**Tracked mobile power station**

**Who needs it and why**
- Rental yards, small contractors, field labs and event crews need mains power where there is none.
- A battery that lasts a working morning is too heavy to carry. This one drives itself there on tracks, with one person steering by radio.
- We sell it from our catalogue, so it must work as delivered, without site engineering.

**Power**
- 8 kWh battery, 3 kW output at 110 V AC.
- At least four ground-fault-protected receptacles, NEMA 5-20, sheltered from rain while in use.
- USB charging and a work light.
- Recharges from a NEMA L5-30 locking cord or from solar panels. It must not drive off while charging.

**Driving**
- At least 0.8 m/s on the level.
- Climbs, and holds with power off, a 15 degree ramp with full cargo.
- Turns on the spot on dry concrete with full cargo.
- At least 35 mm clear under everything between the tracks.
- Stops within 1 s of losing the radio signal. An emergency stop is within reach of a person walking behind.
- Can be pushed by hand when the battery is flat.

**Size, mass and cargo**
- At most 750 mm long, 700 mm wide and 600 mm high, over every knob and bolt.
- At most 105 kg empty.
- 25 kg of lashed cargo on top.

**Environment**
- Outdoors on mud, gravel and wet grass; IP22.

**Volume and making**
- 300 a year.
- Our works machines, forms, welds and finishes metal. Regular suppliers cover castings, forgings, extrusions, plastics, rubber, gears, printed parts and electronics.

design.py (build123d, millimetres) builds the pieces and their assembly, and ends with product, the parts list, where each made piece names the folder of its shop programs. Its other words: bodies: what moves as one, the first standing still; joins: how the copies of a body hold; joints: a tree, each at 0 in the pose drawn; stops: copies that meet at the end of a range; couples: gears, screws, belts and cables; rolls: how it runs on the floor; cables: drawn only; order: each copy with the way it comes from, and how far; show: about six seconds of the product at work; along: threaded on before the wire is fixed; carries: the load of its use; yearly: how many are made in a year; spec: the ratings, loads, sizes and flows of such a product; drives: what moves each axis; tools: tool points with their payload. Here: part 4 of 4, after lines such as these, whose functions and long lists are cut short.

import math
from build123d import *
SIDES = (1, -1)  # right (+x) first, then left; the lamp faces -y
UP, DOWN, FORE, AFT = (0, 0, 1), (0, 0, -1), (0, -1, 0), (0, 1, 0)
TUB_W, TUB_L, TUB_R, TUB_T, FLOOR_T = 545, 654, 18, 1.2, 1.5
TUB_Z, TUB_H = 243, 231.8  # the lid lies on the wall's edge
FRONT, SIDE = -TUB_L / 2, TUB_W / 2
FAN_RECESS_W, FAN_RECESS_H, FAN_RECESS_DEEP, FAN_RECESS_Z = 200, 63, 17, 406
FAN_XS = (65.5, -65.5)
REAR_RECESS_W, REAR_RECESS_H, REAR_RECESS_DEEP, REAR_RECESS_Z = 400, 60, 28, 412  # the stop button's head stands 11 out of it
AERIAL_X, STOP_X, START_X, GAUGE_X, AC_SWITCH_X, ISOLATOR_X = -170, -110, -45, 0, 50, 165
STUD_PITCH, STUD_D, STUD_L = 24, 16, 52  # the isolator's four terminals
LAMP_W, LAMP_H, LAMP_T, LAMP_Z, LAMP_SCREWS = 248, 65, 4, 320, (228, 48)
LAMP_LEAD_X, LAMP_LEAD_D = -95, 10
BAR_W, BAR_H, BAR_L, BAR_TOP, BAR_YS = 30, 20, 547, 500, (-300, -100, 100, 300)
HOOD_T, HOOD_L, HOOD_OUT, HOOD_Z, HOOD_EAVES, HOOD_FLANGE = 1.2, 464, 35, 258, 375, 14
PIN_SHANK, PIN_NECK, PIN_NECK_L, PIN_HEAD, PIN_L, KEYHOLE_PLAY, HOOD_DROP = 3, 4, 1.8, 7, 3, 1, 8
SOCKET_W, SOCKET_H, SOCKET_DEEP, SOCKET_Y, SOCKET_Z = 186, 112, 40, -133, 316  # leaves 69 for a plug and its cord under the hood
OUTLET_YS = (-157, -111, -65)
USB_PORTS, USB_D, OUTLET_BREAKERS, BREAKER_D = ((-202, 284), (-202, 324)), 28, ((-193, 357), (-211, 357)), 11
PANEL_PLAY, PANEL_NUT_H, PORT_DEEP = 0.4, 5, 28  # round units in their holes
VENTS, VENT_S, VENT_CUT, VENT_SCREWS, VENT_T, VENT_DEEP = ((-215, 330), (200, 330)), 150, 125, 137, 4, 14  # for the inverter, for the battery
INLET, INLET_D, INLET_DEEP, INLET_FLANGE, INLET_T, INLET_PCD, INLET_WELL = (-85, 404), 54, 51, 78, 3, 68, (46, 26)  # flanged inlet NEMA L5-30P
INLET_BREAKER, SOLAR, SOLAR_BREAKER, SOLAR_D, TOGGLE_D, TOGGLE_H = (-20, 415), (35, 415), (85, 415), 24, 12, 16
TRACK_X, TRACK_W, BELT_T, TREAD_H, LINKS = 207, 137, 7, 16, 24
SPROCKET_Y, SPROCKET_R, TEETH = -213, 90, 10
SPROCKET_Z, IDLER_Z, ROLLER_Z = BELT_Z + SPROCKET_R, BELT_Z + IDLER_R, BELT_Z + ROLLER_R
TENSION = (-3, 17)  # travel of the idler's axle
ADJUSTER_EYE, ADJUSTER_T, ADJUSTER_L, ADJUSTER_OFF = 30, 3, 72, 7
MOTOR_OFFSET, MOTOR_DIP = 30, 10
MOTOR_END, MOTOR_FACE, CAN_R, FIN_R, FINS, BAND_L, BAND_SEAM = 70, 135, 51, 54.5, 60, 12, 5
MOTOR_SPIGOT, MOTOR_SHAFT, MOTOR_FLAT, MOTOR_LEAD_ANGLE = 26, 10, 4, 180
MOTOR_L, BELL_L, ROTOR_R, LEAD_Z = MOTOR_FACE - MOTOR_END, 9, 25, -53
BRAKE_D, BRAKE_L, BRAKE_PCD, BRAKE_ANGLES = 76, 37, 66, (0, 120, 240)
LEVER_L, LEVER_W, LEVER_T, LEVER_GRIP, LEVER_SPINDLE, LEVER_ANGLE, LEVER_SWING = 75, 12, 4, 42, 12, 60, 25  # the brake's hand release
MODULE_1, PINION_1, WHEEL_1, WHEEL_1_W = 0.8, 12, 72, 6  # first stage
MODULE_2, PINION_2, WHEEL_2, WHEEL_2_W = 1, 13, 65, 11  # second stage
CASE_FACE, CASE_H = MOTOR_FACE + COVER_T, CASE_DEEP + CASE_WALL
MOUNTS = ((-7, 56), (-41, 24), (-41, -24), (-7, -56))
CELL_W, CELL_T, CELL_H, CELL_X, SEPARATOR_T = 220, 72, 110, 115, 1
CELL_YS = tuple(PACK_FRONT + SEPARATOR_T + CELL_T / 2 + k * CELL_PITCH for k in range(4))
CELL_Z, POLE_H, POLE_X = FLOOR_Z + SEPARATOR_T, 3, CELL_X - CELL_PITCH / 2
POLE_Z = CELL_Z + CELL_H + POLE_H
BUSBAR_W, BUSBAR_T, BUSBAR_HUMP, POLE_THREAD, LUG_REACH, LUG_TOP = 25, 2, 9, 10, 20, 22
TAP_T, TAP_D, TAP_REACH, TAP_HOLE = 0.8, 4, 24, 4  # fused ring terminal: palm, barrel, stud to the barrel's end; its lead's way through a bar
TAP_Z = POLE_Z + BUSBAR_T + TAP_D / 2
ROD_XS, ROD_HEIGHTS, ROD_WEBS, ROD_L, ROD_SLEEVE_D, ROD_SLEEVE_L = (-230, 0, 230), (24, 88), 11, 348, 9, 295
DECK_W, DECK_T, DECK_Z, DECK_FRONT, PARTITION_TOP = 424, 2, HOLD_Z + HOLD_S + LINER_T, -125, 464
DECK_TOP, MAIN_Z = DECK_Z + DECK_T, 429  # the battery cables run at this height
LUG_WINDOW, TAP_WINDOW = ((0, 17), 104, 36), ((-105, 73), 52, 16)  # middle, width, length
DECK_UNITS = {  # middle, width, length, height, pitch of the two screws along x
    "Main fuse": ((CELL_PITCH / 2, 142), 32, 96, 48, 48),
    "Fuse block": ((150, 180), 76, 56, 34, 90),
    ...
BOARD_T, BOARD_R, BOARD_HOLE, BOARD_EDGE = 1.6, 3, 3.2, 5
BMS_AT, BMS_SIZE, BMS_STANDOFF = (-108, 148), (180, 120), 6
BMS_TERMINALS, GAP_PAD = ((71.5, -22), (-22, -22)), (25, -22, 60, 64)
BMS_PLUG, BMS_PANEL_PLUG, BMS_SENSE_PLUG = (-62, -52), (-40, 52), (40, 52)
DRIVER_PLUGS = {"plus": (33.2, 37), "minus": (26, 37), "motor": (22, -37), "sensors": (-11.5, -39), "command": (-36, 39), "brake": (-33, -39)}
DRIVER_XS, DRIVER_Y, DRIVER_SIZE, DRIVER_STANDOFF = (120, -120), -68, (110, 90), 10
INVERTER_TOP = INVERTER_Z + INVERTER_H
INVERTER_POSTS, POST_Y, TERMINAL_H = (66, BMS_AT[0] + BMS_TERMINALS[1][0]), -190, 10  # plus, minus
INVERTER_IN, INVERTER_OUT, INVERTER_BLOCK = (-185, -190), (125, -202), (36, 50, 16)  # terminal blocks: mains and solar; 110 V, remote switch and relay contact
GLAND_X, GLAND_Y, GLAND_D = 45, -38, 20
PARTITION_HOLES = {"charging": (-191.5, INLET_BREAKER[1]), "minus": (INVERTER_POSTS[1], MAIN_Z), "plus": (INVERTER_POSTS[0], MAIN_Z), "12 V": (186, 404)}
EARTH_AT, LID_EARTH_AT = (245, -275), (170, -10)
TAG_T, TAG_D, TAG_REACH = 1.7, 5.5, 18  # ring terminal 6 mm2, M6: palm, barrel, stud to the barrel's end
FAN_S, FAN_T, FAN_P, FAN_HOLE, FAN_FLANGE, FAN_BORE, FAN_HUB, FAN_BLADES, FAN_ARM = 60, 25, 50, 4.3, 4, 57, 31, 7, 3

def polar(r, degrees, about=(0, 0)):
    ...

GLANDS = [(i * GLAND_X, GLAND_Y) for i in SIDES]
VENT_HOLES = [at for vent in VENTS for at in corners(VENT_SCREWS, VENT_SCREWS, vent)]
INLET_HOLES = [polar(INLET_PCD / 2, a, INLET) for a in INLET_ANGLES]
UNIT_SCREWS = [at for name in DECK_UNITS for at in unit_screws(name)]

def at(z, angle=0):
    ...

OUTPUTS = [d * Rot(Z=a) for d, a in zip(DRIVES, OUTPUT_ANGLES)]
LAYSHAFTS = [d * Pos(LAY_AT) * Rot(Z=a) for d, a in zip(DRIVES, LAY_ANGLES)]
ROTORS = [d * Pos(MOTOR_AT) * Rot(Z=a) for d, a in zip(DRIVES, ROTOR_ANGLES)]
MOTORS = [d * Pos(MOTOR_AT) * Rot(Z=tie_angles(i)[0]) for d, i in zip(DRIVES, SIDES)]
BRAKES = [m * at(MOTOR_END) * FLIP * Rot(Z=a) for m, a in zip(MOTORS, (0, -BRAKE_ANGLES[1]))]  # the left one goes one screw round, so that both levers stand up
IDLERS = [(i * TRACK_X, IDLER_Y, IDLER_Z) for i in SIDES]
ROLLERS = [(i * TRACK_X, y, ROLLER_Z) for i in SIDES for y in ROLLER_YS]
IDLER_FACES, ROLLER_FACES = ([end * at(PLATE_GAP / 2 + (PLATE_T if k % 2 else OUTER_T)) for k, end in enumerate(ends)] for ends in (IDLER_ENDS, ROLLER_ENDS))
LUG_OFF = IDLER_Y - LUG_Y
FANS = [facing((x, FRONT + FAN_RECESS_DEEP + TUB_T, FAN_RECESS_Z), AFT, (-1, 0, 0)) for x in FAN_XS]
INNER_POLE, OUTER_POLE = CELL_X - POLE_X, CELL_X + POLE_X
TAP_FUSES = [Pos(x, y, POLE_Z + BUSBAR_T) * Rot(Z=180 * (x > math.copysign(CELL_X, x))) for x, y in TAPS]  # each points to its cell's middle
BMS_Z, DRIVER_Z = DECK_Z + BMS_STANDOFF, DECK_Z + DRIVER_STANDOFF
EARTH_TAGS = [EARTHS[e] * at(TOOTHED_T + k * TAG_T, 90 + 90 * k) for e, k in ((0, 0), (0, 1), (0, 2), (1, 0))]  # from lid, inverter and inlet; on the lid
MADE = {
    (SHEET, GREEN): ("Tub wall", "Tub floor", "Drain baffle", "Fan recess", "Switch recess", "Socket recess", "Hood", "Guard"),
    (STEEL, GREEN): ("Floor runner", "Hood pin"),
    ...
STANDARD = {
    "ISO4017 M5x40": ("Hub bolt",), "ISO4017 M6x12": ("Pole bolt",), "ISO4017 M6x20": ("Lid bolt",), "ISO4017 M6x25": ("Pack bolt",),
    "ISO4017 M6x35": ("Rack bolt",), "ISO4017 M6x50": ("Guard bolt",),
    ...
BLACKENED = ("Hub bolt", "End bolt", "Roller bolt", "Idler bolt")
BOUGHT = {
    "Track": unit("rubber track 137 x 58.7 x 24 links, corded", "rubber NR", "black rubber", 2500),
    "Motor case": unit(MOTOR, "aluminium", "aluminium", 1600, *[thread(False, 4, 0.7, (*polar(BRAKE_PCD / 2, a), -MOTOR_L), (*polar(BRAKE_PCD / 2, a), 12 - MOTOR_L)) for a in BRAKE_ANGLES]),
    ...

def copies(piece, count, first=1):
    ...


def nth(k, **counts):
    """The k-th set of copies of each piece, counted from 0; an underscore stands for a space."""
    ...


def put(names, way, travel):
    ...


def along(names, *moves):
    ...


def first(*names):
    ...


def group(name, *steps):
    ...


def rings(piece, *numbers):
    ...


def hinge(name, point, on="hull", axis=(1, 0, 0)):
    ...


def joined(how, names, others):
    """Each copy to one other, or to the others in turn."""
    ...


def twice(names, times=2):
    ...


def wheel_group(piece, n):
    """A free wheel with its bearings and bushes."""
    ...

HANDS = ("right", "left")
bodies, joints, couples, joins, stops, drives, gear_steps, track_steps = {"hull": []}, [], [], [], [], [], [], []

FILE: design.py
for k, (side, hand) in enumerate(zip(SIDES, HANDS)):
    n, out, back = k + 1, (side, 0, 0), (-side, 0, 0)
    cover, outputs = f"{hand.title()} gear cover-1", (2 * n - 1, 2 * n)
    bodies[f"{hand} sprocket"] = nth(k, Sprocket=1, Hub=1, Hub_bolt=3, Hub_sleeve=3, Hub_washer=3, Hub_nut=3, End_washer=1, End_bolt=1, Output_shaft=1, Output_gear=1, Key=1, Hub_key=1,
                                     Shaft_circlip=1, Output_bearing_inner_ring=2)
    bodies[f"{hand} layshaft"] = nth(k, Layshaft=1, First_gear=1, Layshaft_bearing_inner_ring=1, Layshaft_pinion_bearing_inner_ring=1)
    bodies[f"{hand} rotor"] = nth(k, Motor_rotor=1, Brake_disc=1)
    bodies[f"{hand} tension"] = nth(k, Idler_bolt=1, Idler_nut=1, Idler_bush=2, Idler_bearing_inner_ring=2, Adjuster=2)
    bodies[f"{hand} idler"] = nth(k, Idler=1, Idler_bearing_outer_ring=2)
    bodies[f"{hand} fan"] = nth(k, Fan_rotor=1)
    bodies[f"{hand} release"] = nth(k, Brake_lever=1)
    backed_off = {f"{hand} {where} {job} nut": -360 * end for where in ("outer", "inner") for job, end in zip(("lock", "jack"), TENSION[::-1])}
    joints += [hinge(f"{hand} sprocket", (side * TRACK_X, SPROCKET_Y, SPROCKET_Z)),
               hinge(f"{hand} layshaft", (LAYSHAFTS[k] * at(CASE_FACE)).position),
               hinge(f"{hand} rotor", (ROTORS[k] * at(MOTOR_FACE)).position),
               {"name": f"{hand} tension", "type": "slide", "on": "hull", "moves": f"{hand} tension", "at": list(IDLERS[k]), "axis": list(AFT), "range": list(TENSION),
                "after": backed_off, "holds_by": [f"Tension nut-{4 * k + 2}", f"Tension lug-{2 * n - 1}"]},
               hinge(f"{hand} idler", IDLERS[k], f"{hand} tension"),
               hinge(f"{hand} fan", FANS[k].position, axis=AFT),
               {**hinge(f"{hand} release", (BRAKES[k] * at(BRAKE_L)).position), "range": [-LEVER_SWING, LEVER_SWING], "holds_by": nth(k, Brake_lever=1, Brake_body=1)}]
    for e, (name, turned) in enumerate(backed_off.items(), 4 * k):
        bodies[name] = nth(e, Tension_nut=1)
        on_stud = hinge(name, (IDLER_FACES[e // 2] * Pos(LUG_OFF, 0, ADJUSTER_OFF)).position, f"{hand} tension", AFT)
        joints.append({**on_stud, "type": "screw", "pitch": 1, "range": sorted((0, turned))})
    stops += [{"joint": f"{hand} tension", "at": end, "between": [f"Idler bolt-{n}", f"Outer plate-{n}"]} for end in TENSION]
    stops += [{"joint": f"{hand} release", "at": i * LEVER_SWING, "between": nth(k, Brake_lever=1, Brake_body=1)} for i in SIDES]
    couples += [{"follows": f"{hand} layshaft", "drive": f"{hand} sprocket", "ratio": -WHEEL_2 / PINION_2, "between": [f"Layshaft-{n}", f"Output gear-{n}"]},
                {"follows": f"{hand} rotor", "drive": f"{hand} layshaft", "ratio": -WHEEL_1 / PINION_1, "between": [f"Motor rotor-{n}", f"First gear-{n}"]},
                {"follows": f"{hand} idler", "drive": f"{hand} sprocket", "between": [f"Idler-{n}", f"Sprocket-{n}"], "belt": f"Track-{n}"}]
    for m, where in zip((2 * k, 2 * k + 1), ("front", "rear")):
        name = f"{hand} {where} roller"
        bodies[name] = nth(m, Roller=1, Roller_bearing_outer_ring=2)
        joints.append(hinge(name, ROLLERS[m]))
        couples.append({"follows": name, "drive": f"{hand} sprocket", "between": [f"Roller-{m + 1}", f"Sprocket-{n}"], "belt": f"Track-{n}"})
    # 1.1 N m x 30 x 0.94 gives 31 N m, and 0.98 m/s. With 25 kg aboard a 20 degree slope asks 23 and a turn on the spot 27.
    # The brake gives 21: standing on that slope asks 18, and only over 31 would a stop downhill lift the uphill end. The boards ramp the speed at 1 m/s2, and at 1.5 when the receiver's pulses fail.
    drives += [{"joint": f"{hand} sprocket", "by": [f"Motor case-{n}", f"Motor rotor-{n}"], "rated": 28, "peak": 45, "speed": 600, "brake": True},
               {"joint": f"{hand} fan", "by": [f"Fan frame-{n}", f"Fan rotor-{n}"], "rated": 0.003, "peak": 0.006, "speed": 40800}]
    joins += [*joined("press", nth(k, Output_bearing_inner_ring=2), f"Output shaft-{n}"), [f"Shaft seal-{n}", f"Bearing carrier-{n}", "press"],
              *joined("press", [f"First gear-{n}", f"Layshaft bearing inner ring-{n}"], f"Layshaft-{n}"), [f"Layshaft pinion bearing inner ring-{n}", f"Layshaft-{n}", "glue"],
              *joined("press", [f"Layshaft pinion bearing outer ring-{n}", *nth(k, Dowel=2)], f"Gear case-{n}"),
              [f"Bore circlip-{n}", f"Bearing carrier-{n}", "snap"], [f"Shaft circlip-{n}", f"Output shaft-{n}", "snap"],
              *joined("weld", nth(k, Tension_lug=2), [f"Outer plate-{n}", f"Inner plate-{n}"]), *joined("weld", copies("Cross tube", 2), f"Inner plate-{n}"),
              *joined("weld", nth(k, Post=2), copies("Cross tube", 2)), *joined("weld", nth(k, Post=2), f"{hand.title()} beam-1"),
              *joined("weld", copies("Crossbar", 4), f"Rail-{n}")]
    radial = list((OUTPUTS[k] * Pos(1, 0)).position - OUTPUTS[k].position)
    gear_steps += [
        group(f"{hand} shaft", first(f"Output shaft-{n}"), put(rings("Output", outputs[0]), back, 40), put(rings("Output", outputs[1]), out, 50), put(nth(k, Key=1, Hub_key=1), radial, 10)),
        group(f"{hand} output", first(f"Bearing carrier-{n}"), put(f"@{hand} shaft", back, 75), put(f"Bore circlip-{n}", back, 25), put(f"Shaft seal-{n}", out, 35)),
        group(f"{hand} layshaft", first(f"Layshaft-{n}"), put(f"First gear-{n}", back, 15), put(rings("Layshaft", n), back, 10)),
        group(f"{hand} gear motor", first(f"Gear case-{n}"), put(nth(k, Dowel=2), back, 15), put(f"@{hand} output", out, 30), put(nth(k, Carrier_screw=6), out, 20),
              put(rings("Layshaft pinion", n), back, 35), put(f"Output gear-{n}", back, 35), put(f"Shaft circlip-{n}", back, 15), put(f"@{hand} layshaft", back, 35), put(cover, back, 15), put(nth(k, Case_screw=3), out, 35),
              put(nth(k, Motor_case=1, Motor_rotor=1), back, 20), put(nth(k, Motor_screw=5), back, 75), put(nth(k, Brake_body=1, Brake_disc=1, Brake_lever=1), back, 25), put(nth(k, Brake_screw=3), back, 50)),
        group(f"{hand} sprocket", first(f"Sprocket-{n}"), put(nth(k, Hub_sleeve=3), out, 28), put(f"Hub-{n}", out, 35), put(nth(k, Hub_bolt=3), out, 45), put(nth(k, Hub_washer=3), back, 30), put(nth(k, Hub_nut=3), back, 30)),
        wheel_group("Idler", n), wheel_group("Roller", 2 * n - 1), wheel_group("Roller", 2 * n),
        # The track is endless and doesn't stretch: on the bench it is laid round the loose wheels, and all go on together before the outer plate
        group(f"{hand} track", first(f"@{hand} sprocket", f"@roller {2 * n - 1}", f"@roller {2 * n}", f"@idler {n}"), {"put": [f"Track-{n}"], "in_place": "wound"}),
        group(f"{hand} outer plate", first(f"Outer plate-{n}"), put(f"Tension lug-{2 * n - 1}", out, 10))]
    track_steps += [
        along(f"@{hand} gear motor", (-side * 8, 0, 0), (0, *polar(150, 180 + MOTOR_DIP))),
        *[along(screw, (-side * 56, 0, 0), (0, *polar(32, 180 + MOTOR_DIP + side * math.copysign(100, y)))) for screw, (_, y) in zip(nth(k, Mount_screw=4), MOUNTS)],
        put(f"@{hand} track", out, TRACK_W), put(f"End washer-{n}", out, 10), put(f"End bolt-{n}", out, 25), put(f"@{hand} outer plate", out, 45),
        put(nth(k, Roller_bolt=2), out, 85), put(nth(k, Roller_nut=2), back, 20),
        put([f"Tension nut-{4 * k + 2}", f"Tension nut-{4 * k + 4}"], AFT, 10), put(nth(k, Adjuster=2), AFT, 45), put([f"Tension nut-{4 * k + 1}", f"Tension nut-{4 * k + 3}"], FORE, 32),
        put(f"Idler bolt-{n}", out, 105), put(f"Idler nut-{n}", back, 30)]

SIDE_NUTS = copies("Side nut", len(VENT_HOLES + INLET_HOLES))
DECK_INSERTS = [*copies("Unit nut", len(UNIT_SCREWS)), *copies("BMS standoff", 4), *copies("Driver standoff", 8)]
# Steel is MIG welded: tub and lid all round, the rest in stitches.
joins += [
    *joined("weld", ["Tub floor-1", "Fan recess-1", "Switch recess-1", "Socket recess-1", *copies("Hood pin", 2)], "Tub wall-1"),
    *joined("weld", [*copies("Floor runner", 2), "Drain baffle-2"], "Tub floor-1"),
    ["Drain baffle-1", "Floor runner-2", "weld"], *joined("weld", ["Post-1", "Post-3"], "Splash plate-1"), ["Lid skirt-1", "Lid top-1", "weld"],
    *joined("weld", copies("Guard sleeve", 2), "Cross tube-1"), *joined("weld", copies("Rack sleeve", 8), twice(copies("Rail", 2), 4)),
    *joined("weld", copies("Rail cap", 4), twice(copies("Rail", 2))), *joined("weld", copies("Crossbar cap", 8), twice(copies("Crossbar", 4))),
    *joined("crimp", copies("Lid nut", 10), "Tub wall-1"), *joined("crimp", copies("Pack nut", 4) + copies("Hold-down nut", 4), twice(copies("End plate", 2)) * 2),
    *joined("press", ["Hood nut-1", *copies("Front nut", 7), *SIDE_NUTS, "Lamp grommet-1"], "Tub wall-1"),
    *joined("press", [*copies("Floor stud", 4), "Earth stud-1"], "Tub floor-1"), *joined("press", [*copies("Rack nut", 8), "Earth stud-2"], "Lid top-1"),
    *joined("press", [*DECK_INSERTS, *copies("Deck grommet", 2), *copies("Partition grommet", 4)], "Deck-1"), ["Mains inlet cap-1", "Mains inlet-1", "press"],
    *joined("press", copies("Idler bearing outer ring", 4), twice(copies("Idler", 2))), *joined("press", copies("Roller bearing outer ring", 8), twice(copies("Roller", 4))),
    ["Gap pad-1", "Deck-1", "glue"], ["Deck liner-1", "Deck-1", "glue"], ["Pack liner-1", "Tub floor-1", "glue"], ["Hood seal-1", "Hood-1", "glue"],  # self-adhesive
    *joined("glue", copies("Hold-down foam", 2), copies("Hold-down bar", 2)),
    ["Stop button contacts-1", "Stop button body-1", "snap"], ["Isolator handle-1", "Isolator-1", "press"],
]

RIGHT, LEFT = (1, 0, 0), (-1, 0, 0)
LID_BOLT_SETS = ((1, 2, AFT), (3, 2, FORE), (5, 3, RIGHT), (8, 3, LEFT))  # first number, count, outward way
PACK_SHIFT = (-12, -20, 0)  # the pack goes down beside the socket recess and ahead of the switch recess, then slides under that
REAR_UNITS = ("Start button", "Charge gauge", "AC switch", "Aerial")
order = [
    group("frame", first(*copies("Cross tube", 2)), put("Inner plate-1", RIGHT, 20), put("Inner plate-2", LEFT, 20), put(copies("Post", 4), UP, 20),
          put(["Right beam-1", "Left beam-1"], UP, 40), put(copies("Guard sleeve", 2), UP, 45), put("Splash plate-1", FORE, 20), put("Tension lug-2", LEFT, 10), put("Tension lug-4", RIGHT, 10)),
    *gear_steps, first("@frame"), *track_steps,
    group("floor", first("Tub floor-1"), put([*copies("Floor stud", 4), "Earth stud-1"], DOWN, 28), put([*copies("Floor runner", 2), "Drain baffle-2"], DOWN, 20)),
    group("tub", first("Tub wall-1"), put("Hood nut-1", LEFT, 12), put(copies("Front nut", 7), AFT, 10), put(SIDE_NUTS, RIGHT, 10), put(copies("Hood pin", 2), RIGHT, 10),
          put("Fan recess-1", AFT, 20), put("Switch recess-1", FORE, 20), put("Socket recess-1", LEFT, 20), put("@floor", DOWN, 28),
          put("Drain baffle-1", DOWN, 20), *[put(copies("Lid nut", count, n), way, 18) for n, count, way in LID_BOLT_SETS], put("Lamp grommet-1", AFT, 10),
          *[put(nth(k, Vent=1, Vent_mat=1), LEFT, 20) for k in range(2)], put(copies("Vent screw", 8), LEFT, 15),
          put(["Lamp housing-1", "Lamp LED panel-1", "Lamp button-1"], FORE, 20), put(copies("Lamp screw", 4), FORE, 15)),
    put("@tub", UP, 60), put(copies("Tub bolt", 4), UP, 25), put(copies("Tub nut", 4), DOWN, 15),
    *[put(name, UP, 18) for name in ("Earth lock washer-1", *copies("Earth terminal", 3), "Earth nut-1")], put("Pack liner-1", UP, TUB_H),
    *[group(f"end plate {n}", first(f"End plate-{n}"), put(copies("Hold-down nut", 2, 2 * n - 1), UP, 18), put(nth(n - 1, Pack_nut=2), DOWN, 18)) for n in (1, 2)],
    *[group(f"hold-down {n}", first(f"Hold-down bar-{n}"), put(f"Hold-down foam-{n}", DOWN, 10)) for n in (1, 2)],
    group("pack", first("@end plate 1"),
          *[put(row, AFT, 30) for n, leaf in enumerate(["Separator-1", *copies("Cell pad", 3)], 1) for row in (leaf, [f"Cell-{n}", f"Cell-{n + 4}"])],
          put("Separator-2", AFT, 30), put(copies("Rod sleeve", 6), AFT, ROD_L), put("@end plate 2", AFT, 30), put(copies("Tie rod", 6), FORE, ROD_L),
          *[put(copies(piece, 6, n), way, 15) for piece in ("Tie washer", "Tie nut") for n, way in ((1, FORE), (7, AFT))],
          put(["@hold-down 1", "@hold-down 2"], UP, 20), put(copies("Hold-down washer", 4), UP, 12), put(copies("Hold-down screw", 4), UP, 40),
          put(copies("Busbar", 7) + copies("Pack lug", 2), UP, 15), put(copies("Tap fuse", 9), UP, 10), put(copies("Pole washer", 16), UP, 10), put(copies("Pole bolt", 16), UP, 15)),
    along("@pack", (0, 0, 2), PACK_SHIFT, (0, 0, TUB_H)), put(copies("Pack washer", 4), DOWN, 10), put(copies("Pack bolt", 4), DOWN, 28),
    put(copies("Gland", 2), DOWN, 15), put(copies("Gland nut", 2), UP, 15),
    put(copies("Outlet", 3), LEFT, 10), put(copies("Outlet screw", 6), RIGHT, 50), put([*copies("Outlet breaker", 2), *copies("USB socket", 2)], RIGHT, 70),
    along([*copies("Outlet breaker nut", 2), *copies("USB nut", 2)], (-PORT_DEEP - 8, 0, 0), (0, 0, TUB_H)),
    put(copies("Inverter foot", 2), UP, 30), along("Inverter-1", (0, 0, 16), (0, 10, 0), (0, 0, TUB_H)), put("Bulkhead-1", UP, TUB_H), put(copies("Inverter nut", 4), UP, 15),
    *[put(nth(k, Fan_frame=1, Fan_rotor=1), AFT, 20) for k in range(2)], put(copies("Fan screw", 8), FORE, 50), put(copies("Fan nut", 8), AFT, 6),
    group("deck", first("Deck-1"), put(DECK_INSERTS, DOWN, 12), put("Deck liner-1", DOWN, 10), put(copies("Deck grommet", 2), UP, 10), put(copies("Partition grommet", 4), FORE, 10),
          put([f"{name}-1" for name in DECK_UNITS], UP, 20), put(copies("Unit screw", len(UNIT_SCREWS)), UP, 12), put("Gap pad-1", UP, 10),
          put(["BMS board-1", *copies("Drive board", 2)], UP, 20), put(copies("BMS screw", 4) + copies("Driver screw", 8), UP, 10)),
    put("@deck", UP, 110), put(copies("Deck screw", 4), UP, 15),
    put(["Mains inlet-1", "Inlet breaker-1", "Solar inlet-1"], LEFT, 55), put(copies("Mains inlet screw", 3), LEFT, 15), put("Mains inlet cap-1", LEFT, 10),
    along(["Inlet breaker nut-1", "Solar inlet nut-1"], (PORT_DEEP, 0, 0), (0, 0, 100)), along("Solar breaker-1", (20, 0, 0), (0, 0, 100)), put("Solar breaker nut-1", LEFT, 20),
    put(["Stop button body-1", "Stop button head-1"], AFT, 60), put("Stop button nut-1", FORE, 15), put("Stop button contacts-1", FORE, 10),
    put([f"{name}-1" for name in REAR_UNITS], AFT, 60), along([f"{name} nut-1" for name in REAR_UNITS], (0, -PORT_DEEP, 0), (0, 0, 100)),
    along("Isolator-1", (0, -30, 0), (0, 0, 100)), put("Isolator nut-1", AFT, 40), put("Isolator handle-1", AFT, 30),
    put("Guard-1", FORE, 240), put(copies("Guard screw", 3), FORE, 12), put(copies("Guard bolt", 2), DOWN, 52), put(copies("Guard nut", 2), UP, 12),
    group("hood", first("Hood-1"), put("Hood seal-1", LEFT, 15)), along("@hood", (0, 0, HOOD_DROP), (20, 0, 0)), put("Hood screw-1", RIGHT, 15),
    group("lid", first("Lid top-1"), put(copies("Rack nut", 8), DOWN, 10), put("Earth stud-2", UP, 18), put("Lid skirt-1", DOWN, 20),
          *[put(name, DOWN, 18) for name in ("Earth lock washer-2", "Earth terminal-4", "Earth nut-2")]),
    put("@lid", UP, 40), *[put(copies(piece, count, n), way, 24) for piece in ("Lid washer", "Lid bolt") for n, count, way in LID_BOLT_SETS],
    group("rack", first(*copies("Rail", 2)), put(copies("Rack sleeve", 8), UP, 25), put(copies("Crossbar", 4), UP, 25), put(copies("Rail cap", 4)[::2], AFT, 10), put(copies("Rail cap", 4)[1::2], FORE, 10),
          put(copies("Crossbar cap", 8)[::2], RIGHT, 10), put(copies("Crossbar cap", 8)[1::2], LEFT, 10)),
    put("@rack", UP, 30), put(copies("Rack washer", 8), UP, 10), put(copies("Rack bolt", 8), UP, 40),
]


def lead(d, colour, *points):
    """A cable along straight runs between the points, bent round each corner at a little over three diameters."""
    points = [Vector(p) for p in points]
    ways = [(b - a).normalized() for a, b in zip(points, points[1:])]
    through = [(points[0], ways[0])]
    for corner, a, b in zip(points[1:], ways, ways[1:]):
        back = 3.2 * d * math.tan(math.radians(a.get_angle(b)) / 2)
        through += [(corner - a * back, a), (corner + b * back, b)]
    through.append((points[-1], ways[-1]))
    return {"d": d, "finish": f"{colour} rubber", "through": [["hull", list(p), list(way)] for p, way in through]}


def unit_face(name, dx, end, z):
    """A terminal on the front (-1) or rear (1) face of a unit on the deck."""
    (x, y), _, length, *_ = DECK_UNITS[name]
    return (x + dx, y + end * length / 2, z)


def on_bms(x, y, up=0):
    return (BMS_AT[0] + x, BMS_AT[1] + y, BMS_Z + BOARD_T + up)


def on_driver(k, point, up=0):
    return (DRIVER_XS[k] + point[0], DRIVER_Y + point[1], DRIVER_Z + BOARD_T + up)

def from_tag(k, beyond=0):
    """The end of an earth terminal's barrel, or a point in line with it."""
    return (EARTH_TAGS[k] * Pos(TAG_REACH + beyond, 0, TAG_D / 2)).position


def unit_top(name, dx, dy):
    (x, y), _, _, height, _ = DECK_UNITS[name]
    return (x + dx, y + dy, DECK_TOP + height)


def over(point, z):
    return (*point[:2], z)


def behind_panel(x, deep, dz=0):
    """A terminal of a unit in the rear panel."""
    return (x, -FRONT - REAR_RECESS_DEEP - deep, REAR_RECESS_Z + dz)


def to_converter(dx, dz):
    """From the inverter's bay, through the partition's right grommet, to the 12 V terminals."""
    x, z = PARTITION_HOLES["12 V"]
    return [(x + dx, -168, z + dz), (x + dx, unit_face("Converter", 0, -1, 0)[1], z + dz)]


# Cable runs
STUD_Y, STUD_X = behind_panel(0, STUD_L - 5)[1], ISOLATOR_X - STUD_PITCH / 2
LUG_ENDS = [(i * INNER_POLE, CELL_YS[0] - LUG_REACH, POLE_Z + LUG_TOP - 2) for i in SIDES]
PLUS_POST, MINUS_POST = ((x, POST_Y, INVERTER_TOP + TERMINAL_H) for x in INVERTER_POSTS)
CELLS_MINUS, LOAD_MINUS = (on_bms(*terminal, 8) for terminal in BMS_TERMINALS)
SOCKET_BACK, LEFT_BACK = SIDE - SOCKET_DEEP - PORT_DEEP, PORT_DEEP - SIDE  # the terminals of sockets and breakers
BLOCK_TOP, CHARGING_X, CHARGING_Z = INVERTER_TOP + INVERTER_BLOCK[2], *PARTITION_HOLES["charging"]
FAN_Y = FRONT + FAN_RECESS_DEEP + TUB_T + 2
INHIBIT_Z = MAIN_Z + 7.5  # the drive inhibit's lead lies on the minus cable, and shares its grommet

# Rails
#   Pack, 24 to 33.2 V, 150 A (300 A for 3 s), 35 mm2: cells, main fuse 200 A, the isolator's first circuit, inverter; back through the BMS's MOSFETs and shunt.
#     The start button wakes the BMS. It opens its MOSFETs whenever the isolator is off, and on switching on charges the inverter through 3.3 ohm (10 A at most) before it closes them.
#     It gives up after 1 s. The converter's start delay keeps the 12 V loads off until the MOSFETs have closed.
#   Drive, pack voltage, 50 A, 6 mm2: the isolator's second circuit, fuse block, contactor, the two drive boards (25 A each); back to the block's minus bus and the BMS.
#     So the charger can't feed them while the isolator is off. 47 ohm across the contactor keep the boards' capacitors charged; its 0.7 A can't drive.
#   Stop, pack voltage, 1.5 A: fuse block, stop button (two NC in series), then the contactor's coil and both brakes' coils.
#     The button itself cuts all three, so the brakes close even while the motors coast and feed their boards. Each board pulses its brake down to 24 V.
#     Twisting it out starts nothing: the boards see their brake supply come back, and wait until both sticks have been at rest.
#     The inverter's relay contact lies between the two NC. It opens while the mains or solar input is live, so the robot can't drive off on its charging lead.
#     The receiver's stop contact lies there too, in series. The transmitter's stop button opens it at once, a lost signal after 1 s.
#   12 V, 10 A: fuse block, converter; two fans (0.4 A each), lamp (0.7 A), two USB sockets (2.2 A each).
#   5 V, 0.2 A: both drive boards feed the receiver and its stop relay through diodes, in the command leads.
#   3.3 V, 10 mA: the BMS feeds the gauge, which shows charge, current and faults, and sounds at 10 %.
#   110 V AC, 27 A, three cores of 4 mm2: inverter, two 20 A breakers; one feeds one GFCI outlet, the other two. The AC switch turns the inverter's output off.
#   Charging: mains inlet, 30 A breaker, the inverter's charger; solar inlet, two-pole 30 A breaker, its tracker.
# Each motor's three phases (4 mm2), Hall sensors and brake coil share one hybrid cable to its own drive board.
# The BMS reads nine cell taps, each fused at its pole, and two thermistors; start button, gauge and AC switch have single wires. Mains inlet, inverter and lid are earthed on the tub's stud.
# The other thin leads have all the cores of their circuit. Ties, cable-side plugs and most crimped lugs are left out
cables = [
    lead(11, "red", LUG_ENDS[0], over(LUG_ENDS[0], 422), unit_face("Main fuse", 0, -1, 422)),
    lead(11, "red", unit_face("Main fuse", 0, 1, 400), (INNER_POLE, STUD_Y, 400), (STUD_X - STUD_D / 2, STUD_Y, 400)),
    lead(11, "red", (STUD_X - 6, STUD_Y, MAIN_Z), (PLUS_POST[0], STUD_Y, MAIN_Z), over(PLUS_POST, MAIN_Z), PLUS_POST),
    lead(11, "black", MINUS_POST, over(MINUS_POST, MAIN_Z), over(LOAD_MINUS, MAIN_Z), LOAD_MINUS),
    lead(11, "black", LUG_ENDS[1], over(LUG_ENDS[1], 448), over(CELLS_MINUS, 448), CELLS_MINUS),
    lead(6, "red", behind_panel(177, STUD_L + TUB_T, STUD_PITCH / 2), (177, 236, 424), (177, 217, 405), unit_face("Fuse block", 27, 1, 405)),
    lead(6, "black", (-124, 132, LOAD_MINUS[2]), (-124, 132, 458), over(unit_top("Fuse block", -27, 10), 458), unit_top("Fuse block", -27, 10)),
    lead(6, "red", unit_face("Fuse block", -27, -1, 398), unit_face("Contactor", -17, 1, 398)),
    *[lead(3, "red", unit_face("Precharge resistor", dx, -1, 389), (92 + dx, y, 389), (118, y, 389)) for dx, y in ((6, 47), (-6, 23))],
    lead(4, "black", unit_face("Fuse block", 20, -1, 392), unit_face("Converter", 5, 1, 392)),
    # Rear panel
    lead(4, "black", unit_face("Fuse block", -10, 1, 400), (140, 224, 400), (140, 224, 450), (STOP_X, 215, 450), (STOP_X, 215, 424), behind_panel(STOP_X, 47, 12)),
    lead(4, "black", behind_panel(STOP_X, 47, -12), (STOP_X, 228, 400), (-60, 228, 400), (0, 200, 446), (0, 140, 446), over(unit_top("Contactor", -12, 0), 446), unit_top("Contactor", -12, 0)),
    lead(3.5, "black", behind_panel(STOP_X - 6, 47, 6), behind_panel(STOP_X - 6, 67, 6), (MINUS_POST[0], 205, INHIBIT_Z), (MINUS_POST[0], -145, INHIBIT_Z),
         (INVERTER_OUT[0], -145, INHIBIT_Z), (INVERTER_OUT[0], -185, INHIBIT_Z), (INVERTER_OUT[0], -185, BLOCK_TOP)),  # drive inhibit
    lead(3, "black", behind_panel(STOP_X + 6, 47, 6), over(unit_top("Receiver", -4, 0), REAR_RECESS_Z + 6), unit_top("Receiver", -4, 0)),  # stop by radio
    *[lead(1.6, "white", behind_panel(x, PORT_DEEP), (x, 242 - dx, REAR_RECESS_Z), (-130 + dx, 242 - dx, REAR_RECESS_Z), over(on_bms(BMS_PANEL_PLUG[0] + dx, BMS_PANEL_PLUG[1]), REAR_RECESS_Z),
           on_bms(BMS_PANEL_PLUG[0] + dx, BMS_PANEL_PLUG[1], 4)) for x, dx in ((START_X - 3, -5), (START_X + 3, -2.5), (GAUGE_X - 3, 0), (GAUGE_X, 2.5), (GAUGE_X + 3, 5))],
    *[lead(2, "white", behind_panel(AC_SWITCH_X + 3 * i, PORT_DEEP), (AC_SWITCH_X + 3 * i, 240, REAR_RECESS_Z), (PLUS_POST[0] + 1.2 * i, 212, MAIN_Z - 7.5), (PLUS_POST[0] + 1.2 * i, -140, MAIN_Z - 7.5),
           (115 + 3 * i, -185, 400), (115 + 3 * i, -185, BLOCK_TOP)) for i in SIDES],
    lead(3, "red", (112, 200, 411), over(on_bms(*BMS_SENSE_PLUG), 411), on_bms(*BMS_SENSE_PLUG, 4)),  # tells the BMS that the isolator is on
    lead(3, "black", behind_panel(AERIAL_X, 10), (AERIAL_X, 260, REAR_RECESS_Z), (-205, 230, 398), (-205, 52, 398), (-150, 52, 391), (-122, 52, 391)),
    # 12 V
    *[lead(3, "black", (x, FAN_Y, FAN_RECESS_Z + FAN_S / 2), (x, FAN_Y, 452), (186 + dx, -215 + 2 * dx, 452), *to_converter(dx, 5)) for x, dx in zip(FAN_XS, (3, -3))],
    lead(4, "black", (LAMP_LEAD_X, FRONT, LAMP_Z), (LAMP_LEAD_X, -314, LAMP_Z), (LAMP_LEAD_X, -314, 366), (LAMP_LEAD_X, -270, 366), (-60, -250, 385), (191, -250, 385), *to_converter(5, -1)),
    *[lead(4, "black", (SOCKET_BACK, y, z), (186 + dx, y, z), (186 + dx, -168, z), *to_converter(dx, dz)) for (y, z), (dx, dz) in zip(USB_PORTS, ((-5, -1), (0, -5)))],
    # 110 V and solar
    *[lead(7, "white", (INVERTER_OUT[0] + INVERTER_BLOCK[0] / 2, y, INVERTER_TOP + 7), (SOCKET_BACK, y, z)) for y, z in OUTLET_BREAKERS],
    lead(7, "white", (219, OUTLET_BREAKERS[0][0] + BREAKER_D / 2, 355), (219, OUTLET_YS[0] - 21.5, 348)),
    lead(7, "white", (219, OUTLET_BREAKERS[1][0], 362.5), (219, OUTLET_BREAKERS[1][0], 390), (219, OUTLET_YS[1], 390), (219, OUTLET_YS[1], SOCKET_Z + 35)),
    lead(7, "white", *[(x, y, 290) for x, y in ((SOCKET_BACK - 3, OUTLET_YS[1]), (178, OUTLET_YS[1]), (178, OUTLET_YS[2]), (SOCKET_BACK - 3, OUTLET_YS[2]))]),
    lead(8, "white", (-250, INLET[0] + INLET_D / 2 - 2, CHARGING_Z), (-250, INLET_BREAKER[0] - BREAKER_D / 2, CHARGING_Z)),
    lead(7, "black", (-250, SOLAR[0] + SOLAR_D / 2, CHARGING_Z), (-250, SOLAR_BREAKER[0] - 19, CHARGING_Z)),
    *[lead(d, colour, (x, y, CHARGING_Z), (CHARGING_X + dx, y, CHARGING_Z), (CHARGING_X + dx, INVERTER_IN[1], CHARGING_Z), (CHARGING_X + dx, INVERTER_IN[1], BLOCK_TOP))
      for d, colour, x, y, dx in ((8, "white", LEFT_BACK, INLET_BREAKER[0], -4), (7, "black", TUB_T + 45 - SIDE, SOLAR_BREAKER[0], 4.5))],
    # Earth; the lid's lead has a loop, so that the lid can be stood beside the tub
    lead(4, "green", from_tag(3), from_tag(3, 20), (130, -75, 463), (-120, -75, 463), (-120, -105, 463), (EARTH_AT[0], -105, 463), over(tuple(from_tag(0, 15)), 463), from_tag(0, 15), from_tag(0)),
    lead(4, "green", (INVERTER_OUT[0], INVERTER_OUT[1] - INVERTER_BLOCK[1] / 2, 366), (INVERTER_OUT[0], EARTH_AT[1], 366), over(tuple(from_tag(1, 30)), 366), from_tag(1, 30), from_tag(1)),
    lead(4, "green", (-245, INLET[0], INLET[1] - INLET_D / 2), (-245, INLET[0], from_tag(2).Z), (-245, from_tag(2, 23).Y, from_tag(2).Z), from_tag(2, 23), from_tag(2)),
]
for k, side in enumerate(SIDES):
    outlet = (MOTORS[k] * Pos(*polar(CAN_R + 8, MOTOR_LEAD_ANGLE), MOTOR_FACE + LEAD_Z)).position
    plugs, brake_x = {name: on_driver(k, place, 4) for name, place in DRIVER_PLUGS.items()}, side * (MOTOR_END - 22)
    plus, minus = unit_face("Contactor", (13, -8)[k], -1, 416), unit_top("Fuse block", (-18, -27)[k], -18)
    brake, command = unit_face("Contactor", (0, -17)[k], -1, (408, 400)[k]), unit_face("Receiver", 12 * side, -1, 391)
    cables += [
        lead(10, "black", outlet, outlet + (0, 36, 0), (side * GLAND_X, -158, 184), (*GLANDS[k], 184), (*GLANDS[k], 450), over(plugs["motor"], 450), plugs["motor"]),
        lead(4, "black", plugs["motor"], over(plugs["motor"], 410), over(plugs["sensors"], 410), plugs["sensors"]),  # the Hall and brake cores, out of the same sheath
        lead(3, "black", (brake_x, outlet.Y - 21, outlet.Z + 1), (brake_x, outlet.Y - 4, outlet.Z), (side * (MOTOR_FACE + LEAD_Z - 8), outlet.Y - 4, outlet.Z)),
        lead(6, "red", plus, *[(plus[0], -10, 416), (-60, -10, 416)] * k, over(plugs["plus"], 416), plugs["plus"]),
        lead(6, "black", minus, over(minus, 440), *[(10, -17, 440), (-60, -17, 440)] * k, over(plugs["minus"], 440), plugs["minus"]),
        lead(3, "red", brake, (brake[0], -3, brake[2]), *[(-168, -3, 400), (-168, -60, 410)] * k, over(plugs["brake"], 410), plugs["brake"]),
        lead(3, "white", command, (command[0], 18, 391), *[(-75, -14, 407), (60, -14, 407)] * (1 - k), over(plugs["command"], 407), plugs["command"]),
    ]
# Cell taps from the minus pole up, then the two thermistors, which are taped to the middle cells. They gather in lanes under the liner.
TAP_RUN, (_, TAP_RISE) = DECK_Z - 4.5, TAP_WINDOW[0]
starts = [[tuple((fuse * Pos(TAP_REACH + beyond, 0, TAP_D / 2)).position) for beyond in (0, 38)] for fuse in TAP_FUSES]
starts += [[(i * 110, CELL_YS[1] + 20, CELL_Z + CELL_H), (i * 110, CELL_YS[1] + 20, TAP_Z + 2)] for i in SIDES]
for n, (start, turn) in enumerate(starts):
    pin = on_bms(BMS_PLUG[0] + 2.5 * (n - 6 + (n == 10)), BMS_PLUG[1], 4)
    lane = TAP_WINDOW[0][0] + 4 * (sorted(starts, key=lambda run: run[1][0]).index([start, turn]) - 5)
    y = turn[1] + math.copysign(12 + 2.5 * (n % 4), TAP_RISE - turn[1])
    cables.append(lead(1.6, "white", start, turn, *[(turn[0], y, TAP_RUN)] * (abs(turn[0] - lane) > 20), (lane, y, TAP_RUN), (lane, TAP_RISE, TAP_RUN),
                       (lane, TAP_RISE, 402), over(pin, 402), pin))

product = {
    "name": "Tracked mobile power station",
    "yearly": 300,
    "pieces": {
        **{name: {"folder": name.lower().replace(" ", "_").replace("-", "_"), "material": material, "finish": finish} for (material, finish), names in MADE.items() for name in names},
        **{name: {"bought": size, **({"finish": "blackened steel"} if name in BLACKENED else {})} for size, names in STANDARD.items() for name in names},
        **BOUGHT,
    },
    "bodies": bodies,
    "joins": joins,
    "joints": joints,
    "stops": stops,
    "couples": couples,
    "drives": drives,
    "tools": [{"on": "Crossbar-2", "at": [0, BAR_YS[1], BAR_TOP], "payload_kg": 25}],
    "rolls": {"along": list(FORE), "wheels": [[f"{hand} sprocket", f"Sprocket-{k + 1}"] for k, hand in enumerate(HANDS)]},
    "carries": [{"on": copies("Crossbar", 4), "newtons": 250}],
    "cables": cables,
    "order": order,
    "show": [
        {"light": True, "seconds": 0.5},
        {"move": {"roll": 600, "right fan": 1800, "left fan": 1800}, "seconds": 3},
        {"move": {"roll": 0, "right fan": 3600, "left fan": 3600}, "seconds": 3},
    ],
    "spec": {"size": [TUB_W + HOOD_OUT + TOGGLE_H, 660, 500], "grams": 86100, "volts": 29.3, "watts": 3000, "ip": 22,
             "flows": [{"of": "air", "in": [VENT_DEEP + 5 - SIDE, *VENTS[1]], "out": [FAN_XS[0], FAN_Y + FAN_T + 5, FAN_RECESS_Z]}],
             "loads": [{"joint": f"{hand} sprocket", "newton_metres": 45} for hand in HANDS]},
}
